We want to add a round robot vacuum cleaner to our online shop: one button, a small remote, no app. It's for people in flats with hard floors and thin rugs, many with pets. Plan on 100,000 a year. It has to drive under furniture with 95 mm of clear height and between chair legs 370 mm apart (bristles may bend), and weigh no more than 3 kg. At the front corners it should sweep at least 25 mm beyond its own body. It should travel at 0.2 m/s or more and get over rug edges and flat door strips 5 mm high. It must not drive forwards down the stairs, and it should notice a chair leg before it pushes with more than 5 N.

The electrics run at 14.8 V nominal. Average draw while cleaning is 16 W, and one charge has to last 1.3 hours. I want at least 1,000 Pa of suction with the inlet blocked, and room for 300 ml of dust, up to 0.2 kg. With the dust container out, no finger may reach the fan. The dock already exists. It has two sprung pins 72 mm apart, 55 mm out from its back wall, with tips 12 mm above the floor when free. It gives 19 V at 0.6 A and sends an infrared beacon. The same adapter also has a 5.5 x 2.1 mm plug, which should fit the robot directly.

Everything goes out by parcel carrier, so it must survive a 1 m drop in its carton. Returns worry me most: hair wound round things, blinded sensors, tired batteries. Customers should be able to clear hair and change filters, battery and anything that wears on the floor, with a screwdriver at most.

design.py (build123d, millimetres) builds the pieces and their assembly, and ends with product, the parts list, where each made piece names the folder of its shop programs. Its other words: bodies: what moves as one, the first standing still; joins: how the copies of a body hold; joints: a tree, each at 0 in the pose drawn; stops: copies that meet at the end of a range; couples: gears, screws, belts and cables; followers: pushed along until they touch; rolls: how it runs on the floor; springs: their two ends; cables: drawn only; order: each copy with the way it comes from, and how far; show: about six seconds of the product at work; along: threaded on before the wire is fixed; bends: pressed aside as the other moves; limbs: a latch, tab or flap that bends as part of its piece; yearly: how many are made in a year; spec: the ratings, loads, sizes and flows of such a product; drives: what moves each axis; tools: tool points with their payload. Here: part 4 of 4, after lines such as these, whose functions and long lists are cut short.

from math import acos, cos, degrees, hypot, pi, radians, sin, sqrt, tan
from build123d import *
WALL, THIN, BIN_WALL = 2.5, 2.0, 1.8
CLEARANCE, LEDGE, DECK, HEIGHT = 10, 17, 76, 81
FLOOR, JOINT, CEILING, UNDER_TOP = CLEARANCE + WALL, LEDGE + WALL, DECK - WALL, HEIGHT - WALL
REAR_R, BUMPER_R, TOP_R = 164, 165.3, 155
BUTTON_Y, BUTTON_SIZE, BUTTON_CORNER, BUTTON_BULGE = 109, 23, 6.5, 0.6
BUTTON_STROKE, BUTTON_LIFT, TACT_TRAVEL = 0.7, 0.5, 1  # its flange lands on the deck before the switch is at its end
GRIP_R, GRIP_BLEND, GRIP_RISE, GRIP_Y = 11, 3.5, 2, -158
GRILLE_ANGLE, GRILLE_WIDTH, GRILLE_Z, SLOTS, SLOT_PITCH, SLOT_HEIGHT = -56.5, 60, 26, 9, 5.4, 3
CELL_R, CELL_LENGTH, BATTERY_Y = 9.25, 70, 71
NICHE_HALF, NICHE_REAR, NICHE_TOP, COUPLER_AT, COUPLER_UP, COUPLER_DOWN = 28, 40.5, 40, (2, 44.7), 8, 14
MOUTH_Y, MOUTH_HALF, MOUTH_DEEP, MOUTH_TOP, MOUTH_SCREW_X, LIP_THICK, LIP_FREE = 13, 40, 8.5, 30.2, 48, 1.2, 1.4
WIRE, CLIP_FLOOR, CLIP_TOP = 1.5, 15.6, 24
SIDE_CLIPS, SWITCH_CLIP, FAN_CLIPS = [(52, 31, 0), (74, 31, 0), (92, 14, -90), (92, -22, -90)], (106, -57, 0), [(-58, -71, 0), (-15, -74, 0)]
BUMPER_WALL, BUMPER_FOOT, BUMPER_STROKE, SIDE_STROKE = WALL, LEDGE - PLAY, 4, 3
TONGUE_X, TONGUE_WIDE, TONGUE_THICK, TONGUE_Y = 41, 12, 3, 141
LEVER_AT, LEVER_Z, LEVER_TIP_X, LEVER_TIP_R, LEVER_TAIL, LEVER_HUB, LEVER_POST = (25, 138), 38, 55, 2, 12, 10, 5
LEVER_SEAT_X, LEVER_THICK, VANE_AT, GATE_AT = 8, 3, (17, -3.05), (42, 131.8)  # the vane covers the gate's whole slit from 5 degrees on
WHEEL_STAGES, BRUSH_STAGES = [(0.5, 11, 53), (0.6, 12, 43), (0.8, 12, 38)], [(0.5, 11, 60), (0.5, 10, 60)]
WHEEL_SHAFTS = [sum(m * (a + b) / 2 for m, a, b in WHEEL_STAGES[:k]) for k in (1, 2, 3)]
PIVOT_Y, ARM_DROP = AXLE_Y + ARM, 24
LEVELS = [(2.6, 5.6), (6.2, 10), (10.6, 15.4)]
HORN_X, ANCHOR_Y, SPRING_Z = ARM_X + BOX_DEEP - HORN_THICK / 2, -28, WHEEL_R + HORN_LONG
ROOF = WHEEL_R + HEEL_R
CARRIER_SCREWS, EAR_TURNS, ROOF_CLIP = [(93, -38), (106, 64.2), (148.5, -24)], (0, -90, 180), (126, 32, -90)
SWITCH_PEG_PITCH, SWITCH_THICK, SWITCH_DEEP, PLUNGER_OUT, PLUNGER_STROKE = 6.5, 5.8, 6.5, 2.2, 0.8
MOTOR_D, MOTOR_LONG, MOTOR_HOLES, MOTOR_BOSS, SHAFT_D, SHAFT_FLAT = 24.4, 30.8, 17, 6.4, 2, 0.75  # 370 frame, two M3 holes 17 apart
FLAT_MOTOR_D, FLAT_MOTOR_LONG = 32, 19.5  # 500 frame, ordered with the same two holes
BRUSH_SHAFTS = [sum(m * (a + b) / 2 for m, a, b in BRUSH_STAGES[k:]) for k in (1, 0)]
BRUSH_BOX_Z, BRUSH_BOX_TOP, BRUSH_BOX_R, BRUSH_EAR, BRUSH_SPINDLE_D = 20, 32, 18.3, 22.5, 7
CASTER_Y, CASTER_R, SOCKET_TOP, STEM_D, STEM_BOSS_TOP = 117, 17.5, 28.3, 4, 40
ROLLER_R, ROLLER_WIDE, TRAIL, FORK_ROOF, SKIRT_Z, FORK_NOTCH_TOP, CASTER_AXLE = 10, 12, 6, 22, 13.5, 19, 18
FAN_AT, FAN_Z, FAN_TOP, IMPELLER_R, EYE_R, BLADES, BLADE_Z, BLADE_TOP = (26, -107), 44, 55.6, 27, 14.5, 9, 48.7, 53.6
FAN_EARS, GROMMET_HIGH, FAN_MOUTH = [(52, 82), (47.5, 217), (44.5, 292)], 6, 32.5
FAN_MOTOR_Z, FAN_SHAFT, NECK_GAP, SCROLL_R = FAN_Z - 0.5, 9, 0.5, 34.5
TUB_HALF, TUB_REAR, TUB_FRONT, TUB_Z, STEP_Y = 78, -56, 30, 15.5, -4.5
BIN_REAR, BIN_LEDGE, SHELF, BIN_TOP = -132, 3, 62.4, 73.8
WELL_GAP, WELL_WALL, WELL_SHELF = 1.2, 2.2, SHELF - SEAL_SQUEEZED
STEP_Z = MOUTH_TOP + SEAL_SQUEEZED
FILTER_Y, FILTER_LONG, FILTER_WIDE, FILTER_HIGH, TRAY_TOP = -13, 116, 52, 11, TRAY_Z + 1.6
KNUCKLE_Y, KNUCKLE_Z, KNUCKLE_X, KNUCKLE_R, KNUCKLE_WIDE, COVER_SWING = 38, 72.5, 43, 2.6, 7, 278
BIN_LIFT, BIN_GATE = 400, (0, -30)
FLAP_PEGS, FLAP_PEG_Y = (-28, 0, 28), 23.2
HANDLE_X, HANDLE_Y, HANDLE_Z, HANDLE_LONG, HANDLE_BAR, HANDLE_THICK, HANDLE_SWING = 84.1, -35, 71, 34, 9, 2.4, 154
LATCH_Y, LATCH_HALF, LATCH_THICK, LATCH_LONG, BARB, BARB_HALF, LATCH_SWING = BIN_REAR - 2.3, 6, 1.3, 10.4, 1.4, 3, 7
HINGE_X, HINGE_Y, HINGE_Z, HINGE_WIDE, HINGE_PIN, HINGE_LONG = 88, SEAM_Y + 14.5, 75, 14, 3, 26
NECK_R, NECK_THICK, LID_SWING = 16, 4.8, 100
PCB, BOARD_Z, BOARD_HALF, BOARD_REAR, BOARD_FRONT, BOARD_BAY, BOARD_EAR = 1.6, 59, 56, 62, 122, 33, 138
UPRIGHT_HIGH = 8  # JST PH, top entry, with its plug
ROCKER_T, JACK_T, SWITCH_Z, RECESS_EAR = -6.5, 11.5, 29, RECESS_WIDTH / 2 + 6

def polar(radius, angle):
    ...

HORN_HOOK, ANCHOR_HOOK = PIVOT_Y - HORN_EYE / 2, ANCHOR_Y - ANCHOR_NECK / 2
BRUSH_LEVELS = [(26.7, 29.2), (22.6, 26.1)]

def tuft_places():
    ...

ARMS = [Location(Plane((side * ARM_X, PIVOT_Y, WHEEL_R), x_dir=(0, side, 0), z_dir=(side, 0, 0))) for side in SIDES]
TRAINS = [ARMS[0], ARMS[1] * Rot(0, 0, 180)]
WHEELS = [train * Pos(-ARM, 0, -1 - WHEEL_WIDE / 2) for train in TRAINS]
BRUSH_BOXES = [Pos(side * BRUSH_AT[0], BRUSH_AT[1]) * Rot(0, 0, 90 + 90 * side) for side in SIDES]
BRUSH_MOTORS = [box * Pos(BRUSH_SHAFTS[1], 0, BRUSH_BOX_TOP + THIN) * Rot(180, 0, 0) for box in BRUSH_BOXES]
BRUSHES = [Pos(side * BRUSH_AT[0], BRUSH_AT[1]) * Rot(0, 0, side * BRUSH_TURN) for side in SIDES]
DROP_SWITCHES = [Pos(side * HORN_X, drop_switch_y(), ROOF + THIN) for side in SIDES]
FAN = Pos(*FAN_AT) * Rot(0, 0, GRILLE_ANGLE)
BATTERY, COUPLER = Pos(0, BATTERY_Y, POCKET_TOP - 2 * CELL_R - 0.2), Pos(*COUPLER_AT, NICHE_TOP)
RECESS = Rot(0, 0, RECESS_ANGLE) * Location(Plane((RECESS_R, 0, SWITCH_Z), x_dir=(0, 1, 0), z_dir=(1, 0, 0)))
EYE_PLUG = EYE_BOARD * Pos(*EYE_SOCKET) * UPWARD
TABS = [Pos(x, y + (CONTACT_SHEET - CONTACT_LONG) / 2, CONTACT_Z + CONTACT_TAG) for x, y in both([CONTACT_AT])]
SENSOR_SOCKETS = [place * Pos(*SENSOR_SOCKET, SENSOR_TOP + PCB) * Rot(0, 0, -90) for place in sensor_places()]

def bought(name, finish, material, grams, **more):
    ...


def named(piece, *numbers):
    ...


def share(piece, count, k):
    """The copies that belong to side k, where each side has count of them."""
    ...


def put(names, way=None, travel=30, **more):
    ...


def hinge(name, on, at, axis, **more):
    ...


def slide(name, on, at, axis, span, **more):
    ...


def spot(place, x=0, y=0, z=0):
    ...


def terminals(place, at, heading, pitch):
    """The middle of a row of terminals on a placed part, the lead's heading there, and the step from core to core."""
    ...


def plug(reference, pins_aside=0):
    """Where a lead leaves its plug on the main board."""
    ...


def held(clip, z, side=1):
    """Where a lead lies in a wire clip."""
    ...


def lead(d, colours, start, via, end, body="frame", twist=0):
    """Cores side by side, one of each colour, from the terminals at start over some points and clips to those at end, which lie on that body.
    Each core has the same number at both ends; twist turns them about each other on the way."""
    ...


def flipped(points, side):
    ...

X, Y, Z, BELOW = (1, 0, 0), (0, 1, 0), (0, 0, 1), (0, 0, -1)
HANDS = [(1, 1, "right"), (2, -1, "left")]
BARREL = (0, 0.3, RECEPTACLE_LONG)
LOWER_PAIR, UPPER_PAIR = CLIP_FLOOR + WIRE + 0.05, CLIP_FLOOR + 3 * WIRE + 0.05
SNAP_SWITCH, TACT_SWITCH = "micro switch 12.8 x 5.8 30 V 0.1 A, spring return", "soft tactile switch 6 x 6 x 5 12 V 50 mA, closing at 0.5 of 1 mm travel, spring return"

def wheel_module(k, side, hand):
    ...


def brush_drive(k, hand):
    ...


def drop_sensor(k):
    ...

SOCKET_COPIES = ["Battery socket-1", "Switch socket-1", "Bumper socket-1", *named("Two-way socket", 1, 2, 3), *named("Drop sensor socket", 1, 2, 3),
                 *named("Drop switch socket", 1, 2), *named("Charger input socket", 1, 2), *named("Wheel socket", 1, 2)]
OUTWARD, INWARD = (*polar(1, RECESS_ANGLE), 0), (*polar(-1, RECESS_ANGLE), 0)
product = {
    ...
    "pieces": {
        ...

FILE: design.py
        "Bristle tuft": bought("nylon bristle bundle 2.6 x 59", "dark grey plastic", "PA6", 0.2, flexible=True),
        "Filter mesh": bought("woven nylon filter mesh 100 um", "light grey fabric", "fabric", 0.4),
        "HEPA filter": bought("washable pleated HEPA filter cartridge 116 x 52 x 11 with foam rim and pull tabs", "white plastic", "PP", 14),
        "Battery": bought("Li-ion battery pack 4S 18650 14.8 V 2000 mAh with protection board and thermistor", "blue plastic", "battery", 190),
        "Battery coupler": bought("JST SM 3-way panel receptacle with latching plug, 3 A", "black plastic", "PA6", 1.2),
        "Contact receptacle": bought("push-on receptacle 2.8 x 0.5 DIN 46247, crimped on its lead", "nickel", "brass", 0.3, flexible=True),
        "Bin magnet": bought("neodymium disc magnet N42 10 x 2, nickel plated", "nickel", "magnet", 1.2),
        "Magnet strike": bought("zinc-plated steel strike disc 12 x 1", "zinc steel", "steel", 0.9),
        "Wheel drop switch": bought(SNAP_SWITCH, "black plastic", "PBT", 0.6),
        "Wheel drop plunger": bought(SNAP_SWITCH, "red plastic", "PBT", 0.02),
        "Start switch": bought(TACT_SWITCH, "black plastic", "PBT", 0.2),
        "Start switch stem": bought(TACT_SWITCH, "black plastic", "PBT", 0.03),
        "Light gate": bought("slotted opto sensor ITR9608", "black plastic", "PC", 0.7),
        "Infrared lamp": bought("infrared LED 3 mm 940 nm 20 mA", "clear", "epoxy", 0.1),
        "Phototransistor": bought("phototransistor 3 mm 940 nm", "black plastic", "epoxy", 0.1),
        "Battery socket": bought("JST XH 3-way connector with plug, 3 A", "white plastic", "PA6", 0.8),
        "Switch socket": bought("JST XH 2-way connector with plug, 3 A", "white plastic", "PA6", 0.6),
        "Two-way socket": bought("JST PH 2-way connector with plug, 2 A", "white plastic", "PA6", 0.3),
        "Drop switch socket": bought("JST EH 2-way connector with plug, 3 A", "white plastic", "PA6", 0.4),
        "Charger input socket": bought("JST PH 4-way connector with plug, 2 A", "white plastic", "PA6", 0.5),
        "Drop sensor socket": bought("JST PH 3-way connector with plug, 2 A", "white plastic", "PA6", 0.4),
        "Wheel socket": bought("JST PH 5-way connector with plug, 2 A", "white plastic", "PA6", 0.6),
        "Sensor board socket": bought("JST PH 3-way top-entry connector with plug, 2 A", "white plastic", "PA6", 0.4),
        "Bumper board socket": bought("JST PH 8-way top-entry connector with plug, 2 A", "white plastic", "PA6", 0.7),
        "Bumper socket": bought("JST PH 8-way connector with plug, 2 A", "white plastic", "PA6", 0.7),
    },
    "bodies": {
        "frame": ["Chassis-1"],
        "lid": ["Lid-1", *named("Hinge pin", 1, 2)],
        "button": ["Button-1", "Start switch stem-1"],
        "bumper": ["Bumper-1", "Bumper strip-1", "Bumper guard-1", "Bumper window-1", "Sensor baffle-1", "Bumper board-1", "Bumper board socket-1", *named("Bumper board screw", 1, 2), *share("Strip screw", 8, 1)],
        "bin": ["Dust bin-1", "Inlet flap-1", "Filter tray-1", "Filter mesh-1", "HEPA filter-1", "Tray gasket-1", *named("Bin pin", 1, 2), *named("Bin magnet", 1, 2)],
        "bin cover": ["Bin cover-1", "Cover gasket-1", *named("Handle pin", 1, 2)],
        "handle": ["Bin handle-1"],
        "fan": ["Impeller-1", "Impeller shroud-1", "Fan rotor-1"],
        "caster": ["Caster fork-1", "Caster stem-1", "Caster clip-1", "Caster axle-1"],
        "caster roller": ["Caster roller-1"],
        **{f"{hand} {body}": names for k, _, hand in HANDS for body, names in {
            "arm": [f"{hand.title()} gearbox-1", f"Gearbox cover-{k}", f"Wheel motor-{k}", *share("Gearbox screw", 4, k), *share("Wheel motor screw", 2, k), *share("Gear pin", 2, k), *share("Axle bush", 2, k)],
            "wheel": [f"Axle gear-{k}", f"Wheel-{k}", f"Tyre-{k}", f"Wheel screw-{k}"],
            "second gear": [f"Second gear-{k}"],
            "first gear": [f"First gear-{k}"],
            "wheel rotor": [f"Wheel rotor-{k}", f"Motor pinion-{k}"],
            "drop plunger": [f"Wheel drop plunger-{k}"],
            "brush": [f"Brush spindle-{k}", f"Brush hub-{k}", f"Brush screw-{k}", f"Felt washer-{k}", *share("Bristle tuft", 2, k)],
            "brush gear": [f"Brush gear-{k}"],
            "brush rotor": [f"Brush rotor-{k}", f"Motor pinion-{k + 2}"],
            "lever": [f"{hand.title()} bumper lever-1"]}.items()},
    },
    "joins": [
        ["Bumper guard-1", "Bumper-1", "glue"], ["Bumper window-1", "Bumper-1", "glue"], ["Button-1", "Start switch stem-1", "rests"],
        ["Caster stem-1", "Caster fork-1", "press"], ["Caster axle-1", "Caster fork-1", "snap"], ["Caster clip-1", "Caster stem-1", "snap"],
        ["Impeller-1", "Fan rotor-1", "press"], ["Impeller shroud-1", "Impeller-1", "weld"], ["Fan cover-1", "Fan housing-1", "weld"],
        ["Fan seal-1", "Fan cover-1", "glue"], ["Mouth seal-1", "Suction mouth-1", "glue"], ["Battery pad-1", "Battery door-1", "glue"],
        ["Cover gasket-1", "Bin cover-1", "glue"], ["Tray gasket-1", "Dust bin-1", "glue"], ["Filter tray-1", "Tray gasket-1", "rests"], ["Battery coupler-1", "Chassis-1", "snap"],
        ["Inlet flap-1", "Dust bin-1", "press"],  # stretched over beaded pegs
        ["HEPA filter-1", "Filter tray-1", "press"],
        ["Main switch-1", "Switch panel-1", "snap"], ["Bumper board socket-1", "Bumper board-1", "solder"],
        *([name, "Main board-1", "solder"] for name in [*SOCKET_COPIES, "Start switch-1", *named("Light gate", 1, 2)]),
        *([f"{part}-{k}", f"Drop sensor board-{k}", "solder"] for k in (1, 2, 3) for part in ("Infrared lamp", "Phototransistor", "Sensor board socket")),
        *(join for k, _, hand in HANDS for join in [
            [f"Hinge pin-{k}", "Lid-1", "press"], [f"Bin pin-{k}", "Dust bin-1", "press"], [f"Handle pin-{k}", "Bin cover-1", "press"], [f"Tyre-{k}", f"Wheel-{k}", "press"],
            [f"Contact receptacle-{k}", f"Charging contact-{k}", "clamp"], [f"Bin magnet-{k}", "Dust bin-1", "glue"], [f"Magnet strike-{k}", "Upper shell-1", "glue"],
            [f"Motor pinion-{k}", f"Wheel rotor-{k}", "press"], [f"Motor pinion-{k + 2}", f"Brush rotor-{k}", "press"],
            [f"Brush gear pin-{k}", f"Brush gearbox-{k}", "press"], [f"Wheel drop switch-{k}", f"{hand.title()} wheel carrier-1", "press"],
            *([part, f"{hand.title()} gearbox-1", "press"] for part in [*share("Gear pin", 2, k), f"Axle bush-{2 * k - 1}"]), [f"Axle bush-{2 * k}", f"Gearbox cover-{k}", "press"],
            *([f"Brush hub-{k}", tuft, "overmould"] for tuft in share("Bristle tuft", 2, k))]),
    ],
    "joints": [
        hinge("lid", "frame", (0, HINGE_Y, HINGE_Z), (-1, 0, 0), range=[0, LID_SWING], holds_by="hand"),
        slide("button", "frame", (0, BUTTON_Y, HEIGHT), BELOW, [0, BUTTON_STROKE], holds_by="hand"),  # its switch returns it
        slide("bumper", "frame", (0, TONGUE_Y, JOINT), (0, -1, 0), [0, BUMPER_STROKE]),  # it floats 3 to either side too, so that a knock on one side works that side's lever alone
        slide("bin", "frame", (0, FILTER_Y, TUB_Z), Z, [0, BIN_LIFT], comes_out=True, holds_by="hand", after={"lid": LID_SWING}),  # two magnets hold it down on its seat
        hinge("bin cover", "bin", (0, KNUCKLE_Y, KNUCKLE_Z), (-1, 0, 0), range=[0, COVER_SWING], holds_by="hand", after={"lid": LID_SWING, "bin": BIN_LIFT, "bin latch": LATCH_SWING}),
        hinge("handle", "bin cover", (0, HANDLE_Y, HANDLE_Z), (-1, 0, 0), range=[0, HANDLE_SWING], after={"lid": LID_SWING}),
        hinge("fan", "frame", (*FAN_AT, BLADE_Z), BELOW),
        hinge("caster", "frame", (0, CASTER_Y, SOCKET_TOP), Z),
        hinge("caster roller", "caster", (0, CASTER_Y - TRAIL, ROLLER_R), (-1, 0, 0)),
        *(joint for k, side, hand in HANDS for joint in [
            hinge(f"{hand} arm", "frame", spot(TRAINS[k - 1]), X, range=[0, ARM_DROP], lifted=True, holds_by="load"),
            hinge(f"{hand} wheel", f"{hand} arm", spot(WHEELS[k - 1]), (-1, 0, 0)),
            hinge(f"{hand} second gear", f"{hand} arm", spot(TRAINS[k - 1], -WHEEL_SHAFTS[1], 0, LEVELS[1][1]), (-1, 0, 0)),
            hinge(f"{hand} first gear", f"{hand} arm", spot(TRAINS[k - 1], -WHEEL_SHAFTS[0], 0, LEVELS[0][1]), (-1, 0, 0)),
            hinge(f"{hand} wheel rotor", f"{hand} arm", spot(TRAINS[k - 1]), (-1, 0, 0)),
            slide(f"{hand} drop plunger", "frame", spot(DROP_SWITCHES[k - 1], z=SWITCH_THICK / 2), (0, -1, 0), [0, PLUNGER_STROKE + 0.4]),
            hinge(f"{hand} brush", "frame", spot(BRUSHES[k - 1], z=BRUSH_BOX_Z), (0, 0, side)),
            hinge(f"{hand} brush gear", "frame", spot(BRUSH_BOXES[k - 1], BRUSH_SHAFTS[0], 0, BRUSH_LEVELS[0][0]), (0, 0, side)),
            hinge(f"{hand} brush rotor", "frame", spot(BRUSH_MOTORS[k - 1]), (0, 0, side)),
            hinge(f"{hand} lever", "frame", (side * LEVER_AT[0], LEVER_AT[1], LEVER_Z), (0, 0, -side), range=[0, 10])]),  # the bumper ends the stroke of a lever at 8.5
    ],
    "limbs": [
        {"name": "bin latch", "of": "Bin cover-1", "box": [[-10, BIN_REAR - 5, WELL_SHELF], [10, BIN_REAR - 0.5, BIN_TOP - 0.1]], "at": [0, LATCH_Y - LATCH_THICK / 2, BIN_TOP - 0.1], "axis": [-1, 0, 0], "range": [0, LATCH_SWING]},
        {"name": "inlet flap", "of": "Inlet flap-1", "box": [[-45, 0, -0.5], [45, FLAP_PEG_Y - 3, 1.5]], "at": [0, FLAP_PEG_Y - 3, STEP_Z + BIN_WALL + 0.5], "axis": [-1, 0, 0], "range": [0, 45]},
    ],
    "stops": [
        {"joint": "lid", "at": 0, "between": ["Lid-1", "Upper shell-1"]}, {"joint": "lid", "at": LID_SWING, "between": ["Lid-1", "Front panel-1"]},
        {"joint": "bin cover", "at": COVER_SWING, "between": ["Bin cover-1", "Dust bin-1"]},
        *({"joint": "handle", "at": at, "between": ["Bin handle-1", "Bin cover-1"]} for at in (0, HANDLE_SWING)),
        {"joint": "button", "at": BUTTON_STROKE, "between": ["Button-1", "Upper shell-1"]},
        {"joint": "bumper", "at": 0, "between": ["Bumper strip-1", "Chassis-1"]}, {"joint": "bumper", "at": BUMPER_STROKE, "between": ["Bumper-1", "Chassis-1"]},
        {"joint": "bumper", "at": BUMPER_STROKE, "between": ["Bumper-1", "Front panel-1"]},
        *({"joint": f"{hand} arm", "at": at, "between": [f"{hand.title()} gearbox-1", f"{hand.title()} wheel carrier-1"]} for _, _, hand in HANDS for at in (0, ARM_DROP)),
    ],
    "couples": [
        {"follows": f"{hand} {follower}", "drive": f"{hand} {driver}", "ratio": -stage[2] / stage[1], "between": between}
        for k, _, hand in HANDS for follower, driver, stage, between in [
            ("second gear", "wheel", WHEEL_STAGES[2], [f"Second gear-{k}", f"Axle gear-{k}"]),
            ("first gear", "second gear", WHEEL_STAGES[1], [f"First gear-{k}", f"Second gear-{k}"]),
            ("wheel rotor", "first gear", WHEEL_STAGES[0], [f"Motor pinion-{k}", f"First gear-{k}"]),
            ("brush gear", "brush", BRUSH_STAGES[1], [f"Brush gear-{k}", f"Brush spindle-{k}"]),
            ("brush rotor", "brush gear", BRUSH_STAGES[0], [f"Motor pinion-{k + 2}", f"Brush gear-{k}"])]],
    "followers": [follower for k, _, hand in HANDS for follower in [
        {"joint": f"{hand} lever", "between": [f"{hand.title()} bumper lever-1", "Bumper-1"], "toward": -1},
        {"joint": f"{hand} drop plunger", "between": [f"Wheel drop plunger-{k}", f"{hand.title()} gearbox-1"], "toward": -1}]],
    "bends": [["Mouth seal-1", "Dust bin-1"], ["Fan seal-1", "Dust bin-1"]],
    "springs": [spring for k, side, hand in HANDS for spring in [
        {"copy": f"Arm spring-{k}", "from": [f"{hand} arm", [side * HORN_X, HORN_HOOK, SPRING_Z]], "to": ["frame", [side * HORN_X, ANCHOR_HOOK, SPRING_Z]]},
        {"copy": f"Lever spring-{k}", "from": ["frame", [side * LEVER_SEAT_X, LEVER_AT[1] - LEVER_TAIL, LEVER_Z]], "to": [f"{hand} lever", [side * (LEVER_AT[0] - LEVER_THICK / 2), LEVER_AT[1] - LEVER_TAIL, LEVER_Z]]}]],
    # Wheels: 4 mN m at 4100 rpm through 54.7 : 1. Brushes: 1.2 mN m at 4900 rpm through 32.7 : 1. Each stage passes 90%
    "drives": [
        {"joint": "fan", "by": ["Fan motor-1", "Fan rotor-1"], "rated": 0.004, "peak": 0.02, "speed": 90000},
        *(drive for k, _, hand in HANDS for drive in [
            {"joint": f"{hand} wheel", "by": [f"Wheel motor-{k}", f"Wheel rotor-{k}"], "rated": 0.16, "peak": 0.5, "speed": 450},
            {"joint": f"{hand} brush", "by": [f"Brush motor-{k}", f"Brush rotor-{k}"], "rated": 0.03, "peak": 0.1, "speed": 900}])],
    "tools": [{"on": "Dust bin-1", "at": [0, FILTER_Y, STEP_Z], "payload_kg": 0.2}],
    "rolls": {"along": [0, 1, 0], "wheels": [["right wheel", "Tyre-1"], ["left wheel", "Tyre-2"], ["caster roller", "Caster roller-1"]]},
    # Rails: pack 14.8 V, 1.1 A running and 3.5 A at start (J1), through a slow 2.5 A fuse and the main switch (J2), which cuts every drive;
    #   3.3 V 0.03 A, always on, from pack or charger; 5 V 0.1 A, off in standby; the lamps of drop and wall sensors only flash;
    #   charge 19 V 0.6 A from the socket (J3) or the floor contacts (J14), through the charger U8, even with a flat pack or the main switch off.
    # Wheel motors, limited to 0.5 A, and their Hall encoders: H-bridges U4 and U5, J5 and J9, pinned alike. Wheel drop switches, both on common and normally open: J6 and J10.
    # Brush motors, 0.3 A peak: Q2 and Q3, J7 and J11; the left lead is crossed at its motor, so that they counter-rotate. Fan, 1.8 A peak: Q1, J4. All three have shunts and are pinned alike.
    # Drop sensors, wired pin to pin: J8, J12 and J13. Wall sensors and the two receivers for dock and remote: J15. Light gates and start switch sit on the main board.
    # The charging leads lie in the two middle ways of four-way plugs, and the drop switches have plugs of another series, so that neither fits a motor's socket.
    "cables": [
        *lead(WIRE, "red white black", plug("J1"), [(2, 49, 60)], terminals(COUPLER, (0, 0, COUPLER_UP), BELOW, (2.5, 0, 0))),
        # The pack's lead lies folded in the niche, long enough to lay the pack aside before unplugging it; plus, thermistor and minus keep their ways through the coupler
        *lead(WIRE, "red white black", terminals(BATTERY, (-22, -2 * CELL_R - 0.3, 3), (0, -1, 0), (-1.6, 0, 0)),
              [(-22, 45.5, 29), (-19, 45.5, 18), (-6, 45.5, 15.5), (14, 45.5, 15.5), (23, 45.5, 21), (23.5, 45.5, 31), (18, 45.5, 35), (13.5, 45.5, 30), (11.5, 45.5, 22.5), (6, 45, 20.5)],
              terminals(COUPLER, (0, 0, -COUPLER_DOWN), Z, (2.5, 0, 0))),
        *lead(WIRE, "red red", plug("J2"), [(27, 50, 59), (35, 41, 47), (37, 36.5, 29), (42, 32, 19), *(held(clip, LOWER_PAIR) for clip in SIDE_CLIPS), (86, -38, 17.5), (92, -53, 17.5), held(SWITCH_CLIP, LOWER_PAIR), (116, -57.5, 22)],
              terminals(RECESS, (ROCKER_T, 0, -17), Z, (-7, 0, 0))),
        *lead(WIRE, "red black", plug("J3"), [(19, 46, 59), (36, 38, 54), (42, 37, 40), (43, 34.5, 26), *(held(clip, UPPER_PAIR) for clip in SIDE_CLIPS), (86, -38, 20.5), (92, -53, 20.5), held(SWITCH_CLIP, UPPER_PAIR),
                                              (114, -56, 27), (122, -54.5, 39), (131, -46, 43), (137.5, -41, 41)], terminals(RECESS, (JACK_T, 3.25, -10.5), (0, -1, 0), (0, 0, -3))),
        *lead(WIRE, "red black", plug("J4"), [(-29, 50, 59), (-35, 41, 47), (-37, 36.5, 29), (-42, 32, 19), *(held(clip, LOWER_PAIR, -1) for clip in SIDE_CLIPS), (-86, -38, 17.5), (-81, -61, 17.5), *(held(clip, LOWER_PAIR) for clip in FAN_CLIPS), (6, -80, 17)],
              terminals(FAN, (-MOTOR_D / 2 - 3, 0, FAN_MOTOR_Z + 3.2 - MOTOR_LONG), X, (0, -4, 0))),
        *lead(0.9, "red yellow black", plug("J13"), [(-21.5, 132.5, 61), (-19, 135.5, 52), (-11, 136, 46.3)], terminals(SENSOR_SOCKETS[0], (0, 0, UPRIGHT_HIGH), BELOW, (2, 0, 0)), twist=90),
        *lead(1.2, "red", plug("J14", -0.5), [(26, 131, 60), (31, 127, 52), (34, 114, 44), (36, 106.5, 36)], terminals(TABS[0], BARREL, BELOW, X)),
        *lead(1.2, "black", plug("J14", 0.5), [(21, 130.5, 59), (22, 124, 51), (22, 106, 42), (10, 98, 37), (-20, 99, 37), (-33, 103.5, 35)], terminals(TABS[1], BARREL, BELOW, X)),
        # The bumper's lead lies in a loop under the board: it is plugged in with the bumper 70 out
        *lead(0.9, "red black orange white grey yellow green blue", plug("J15"), [(0, 130.5, 60), (0, 124, 55.5), (0, 101, 55), (0, 96.5, 50.5), (0, 102, 46), (0, 122, 46), (0, 132, 48.5)],
              terminals(EYE_PLUG, (0, 0, UPRIGHT_HIGH), BELOW, (2, 0, 0)), "bumper"),
        *(core for (k, side, hand), (wheel, switch, brush, sensor) in zip(HANDS, (("J5", "J6", "J7", "J8"), ("J9", "J10", "J11", "J12"))) for core in [
            *lead(1.1, "red blue white yellow black", plug(wheel), flipped([(67, 68, 60), (70, 56, 51), (70, 45, 43)], side), terminals(ARMS[k - 1], (0, 8.5, -MOTOR_LONG - PCB - 5), Z, (2, 0, 0)), f"{hand} arm"),
            *lead(WIRE, "white black", plug(switch), [*flipped([(76, 82, 62), (102, 76, 59), (121, 52, 57)], side), held(ROOF_CLIP, ROOF + THIN + 1.05 + WIRE, side), *flipped([(126.5, 8, 56), (130.5, -1, 56), (136.2, 4, 56)], side)],
                  terminals(DROP_SWITCHES[k - 1], (-2.5, -SWITCH_DEEP - 3.5, 2.9), Y, (-5, 0, 0))),
            *lead(1.1, "red black", plug(brush), flipped([(72, 96, 62), (84, 98.5, 60), (89.5, 93, 58), (84, 87.3, 56)], side), terminals(BRUSH_MOTORS[k - 1], (-12, 0, -FLAT_MOTOR_LONG - 1.5), X, (0, 2 * side, 0)), twist=90 * (side < 0)),
            *lead(0.9, "red yellow black", plug(sensor), flipped([(84, 103, 60), (108, 87, 58)], side), terminals(SENSOR_SOCKETS[k], (0, 0, UPRIGHT_HIGH), BELOW, (2, 0, 0)), twist=90 * (side > 0))]),
    ],

    "order": [
        put("Chassis-1"), put(named("Charging contact", 1, 2), BELOW), put(named("Contact screw", 1, 2), BELOW), put(named("Contact receptacle", 1, 2), Z), put("Battery coupler-1", BELOW, 50),
        {"group": "roller", "steps": [put("Caster roller-1"), put("Caster axle-1", X)]},
        {"group": "caster", "steps": [put("Caster fork-1"), put("Caster stem-1", BELOW, 45), put("@roller", BELOW)]},
        put("@caster", BELOW, 50), put("Caster clip-1", path=[[0, -6, 0], [0, 0, 30]]),
        *(step for k in (1, 2, 3) for step in drop_sensor(k)),
        {"group": "mouth", "steps": [put("Suction mouth-1"), put("Suction lip-1", Z, 40)]},
        put("@mouth", BELOW, 40), put(named("Mouth screw", 1, 2), BELOW), put("Mouth seal-1", Z, 40),
        *(step for hand in HANDS for step in wheel_module(*hand)),
        *(step for k, _, hand in HANDS for step in brush_drive(k, hand)),
        {"group": "impeller", "steps": [put("Impeller-1"), put("Impeller shroud-1", Z)]},
        {"group": "fan", "steps": [
            put("Fan housing-1"), put(["Fan motor-1", "Fan rotor-1"], BELOW), put(named("Fan motor screw", 1, 2), Z), put("@impeller", Z), put("Fan cover-1", Z), put("Fan seal-1", Z),
            *(put(f"Fan grommet-{k}", (*polar(1, a + GRILLE_ANGLE), 0), 15) for k, (_, a) in enumerate(FAN_EARS, 1))]},
        put("@fan", Z, 70), put(named("Fan sleeve", 1, 2, 3), Z), put(named("Fan washer", 1, 2, 3), Z), put(named("Fan screw", 1, 2, 3), Z), put("Exhaust foam-1", Z, 60),
        put(["Right bumper lever-1", "Left bumper lever-1"], Z, 40), put(named("Lever washer", 1, 2), Z), put(named("Lever screw", 1, 2), Z), put(named("Lever spring", 1, 2), Z),
        {"group": "switch panel", "steps": [put("Switch panel-1"), put(["Main switch-1", "Charging socket-1"], OUTWARD), put("Socket nut-1", INWARD)]},
        put("@switch panel", Z, 60),
        {"group": "main board", "steps": [put("Main board-1"), put(["Start switch-1", "Start switch stem-1"], Z), put(SOCKET_COPIES, Z), put(named("Light gate", 1, 2), BELOW)]},
        put("@main board", Z), put(share("Board screw", 4, 1), Z),
        {"group": "bin cover", "steps": [put("Bin cover-1"), put("Cover gasket-1", BELOW)]},
        {"group": "bin", "steps": [
            put("Dust bin-1"), put(named("Bin magnet", 1, 2), BELOW), put("Inlet flap-1", Z, 50), put("Tray gasket-1", Z), put("Filter tray-1", Z), put("Filter mesh-1", Z), put("HEPA filter-1", Z),
            put("@bin cover", Z), put("Bin pin-1", X, 45), put("Bin pin-2", (-1, 0, 0), 45),
            put("Bin handle-1", Z), put("Handle pin-1", X), put("Handle pin-2", (-1, 0, 0))]},
        {"group": "lid", "steps": [put("Lid-1"), put("Hinge pin-1", X, 75), put("Hinge pin-2", (-1, 0, 0), 75)]},
        {"group": "top", "steps": [put("Upper shell-1"), put(named("Magnet strike", 1, 2), Z, 70), put("@bin", Z, 70), put("@lid", Z), put("Button-1", Z), put("Front panel-1", Z), put(share("Panel screw", 6, 1), BELOW, 70)]},
        put("@top", Z, 80), put(share("Case screw", 8, 1), BELOW, 60),
        {"group": "bumper board", "steps": [put("Bumper board-1"), put("Bumper board socket-1", (0, -1, 0))]},
        {"group": "bumper", "steps": [put("Bumper-1"), put("Bumper window-1", (0, -1, 0)), put("Sensor baffle-1", (0, -1, 0)), put("@bumper board", (0, -1, 0)), put(named("Bumper board screw", 1, 2), (0, -1, 0)), put("Bumper guard-1", Y)]},
        put("@bumper", Y, 170), put("Bumper strip-1", BELOW), put(share("Strip screw", 8, 1), BELOW),
        {"group": "door", "steps": [put("Battery door-1"), put("Battery pad-1", Z)]},
        put("Battery-1", BELOW, 60), put("@door", BELOW), put(named("Door screw", 1, 2), BELOW),
        *(step for k, _, hand in HANDS for step in [
            {"group": f"{hand} brush", "steps": [  # the tufts lie in the mould and the hub is shot round them
                put(f"Brush hub-{k}"), *(put(tuft, Plane(BRUSHES[k - 1] * place).z_dir) for tuft, place in zip(share("Bristle tuft", 2, k), tuft_places()))]},
            put(f"Felt washer-{k}", BELOW), put(f"@{hand} brush", BELOW), put(f"Brush screw-{k}", BELOW)]),
    ],
    "show": [
        {"move": {"button": BUTTON_STROKE}, "seconds": 0.3},
        {"move": {"button": 0, "fan": 360}, "seconds": 0.2},
        {"move": {"roll": 300, "right brush": 1080, "left brush": 1080, "fan": 3600}, "seconds": 2, "steady": True},
        {"move": {"bumper": BUMPER_STROKE}, "seconds": 0.2},
        {"move": {"bumper": 0, "roll": 150, "caster": 180, "right brush": 1620, "left brush": 1620, "fan": 5400}, "seconds": 1.2},
        {"move": {"lid": LID_SWING}, "seconds": 0.9},
        {"move": {"handle": 90}, "seconds": 0.4},
        {"move": {"bin": 70}, "seconds": 0.8},
    ],
    "spec": {"size": [2 * BUMPER_R, 2 * BUMPER_R, HEIGHT + GRIP_RISE], "grams": 2400, "volts": 14.8, "watts": 16, "run_hours": 1.3,
             "flows": [{"of": "air", "in": [0, MOUTH_Y, CLEARANCE], "out": [*polar(REAR_R - 4, GRILLE_ANGLE), GRILLE_Z + 3 * SLOT_PITCH], "open": {"inlet flap": 45}}]},
}
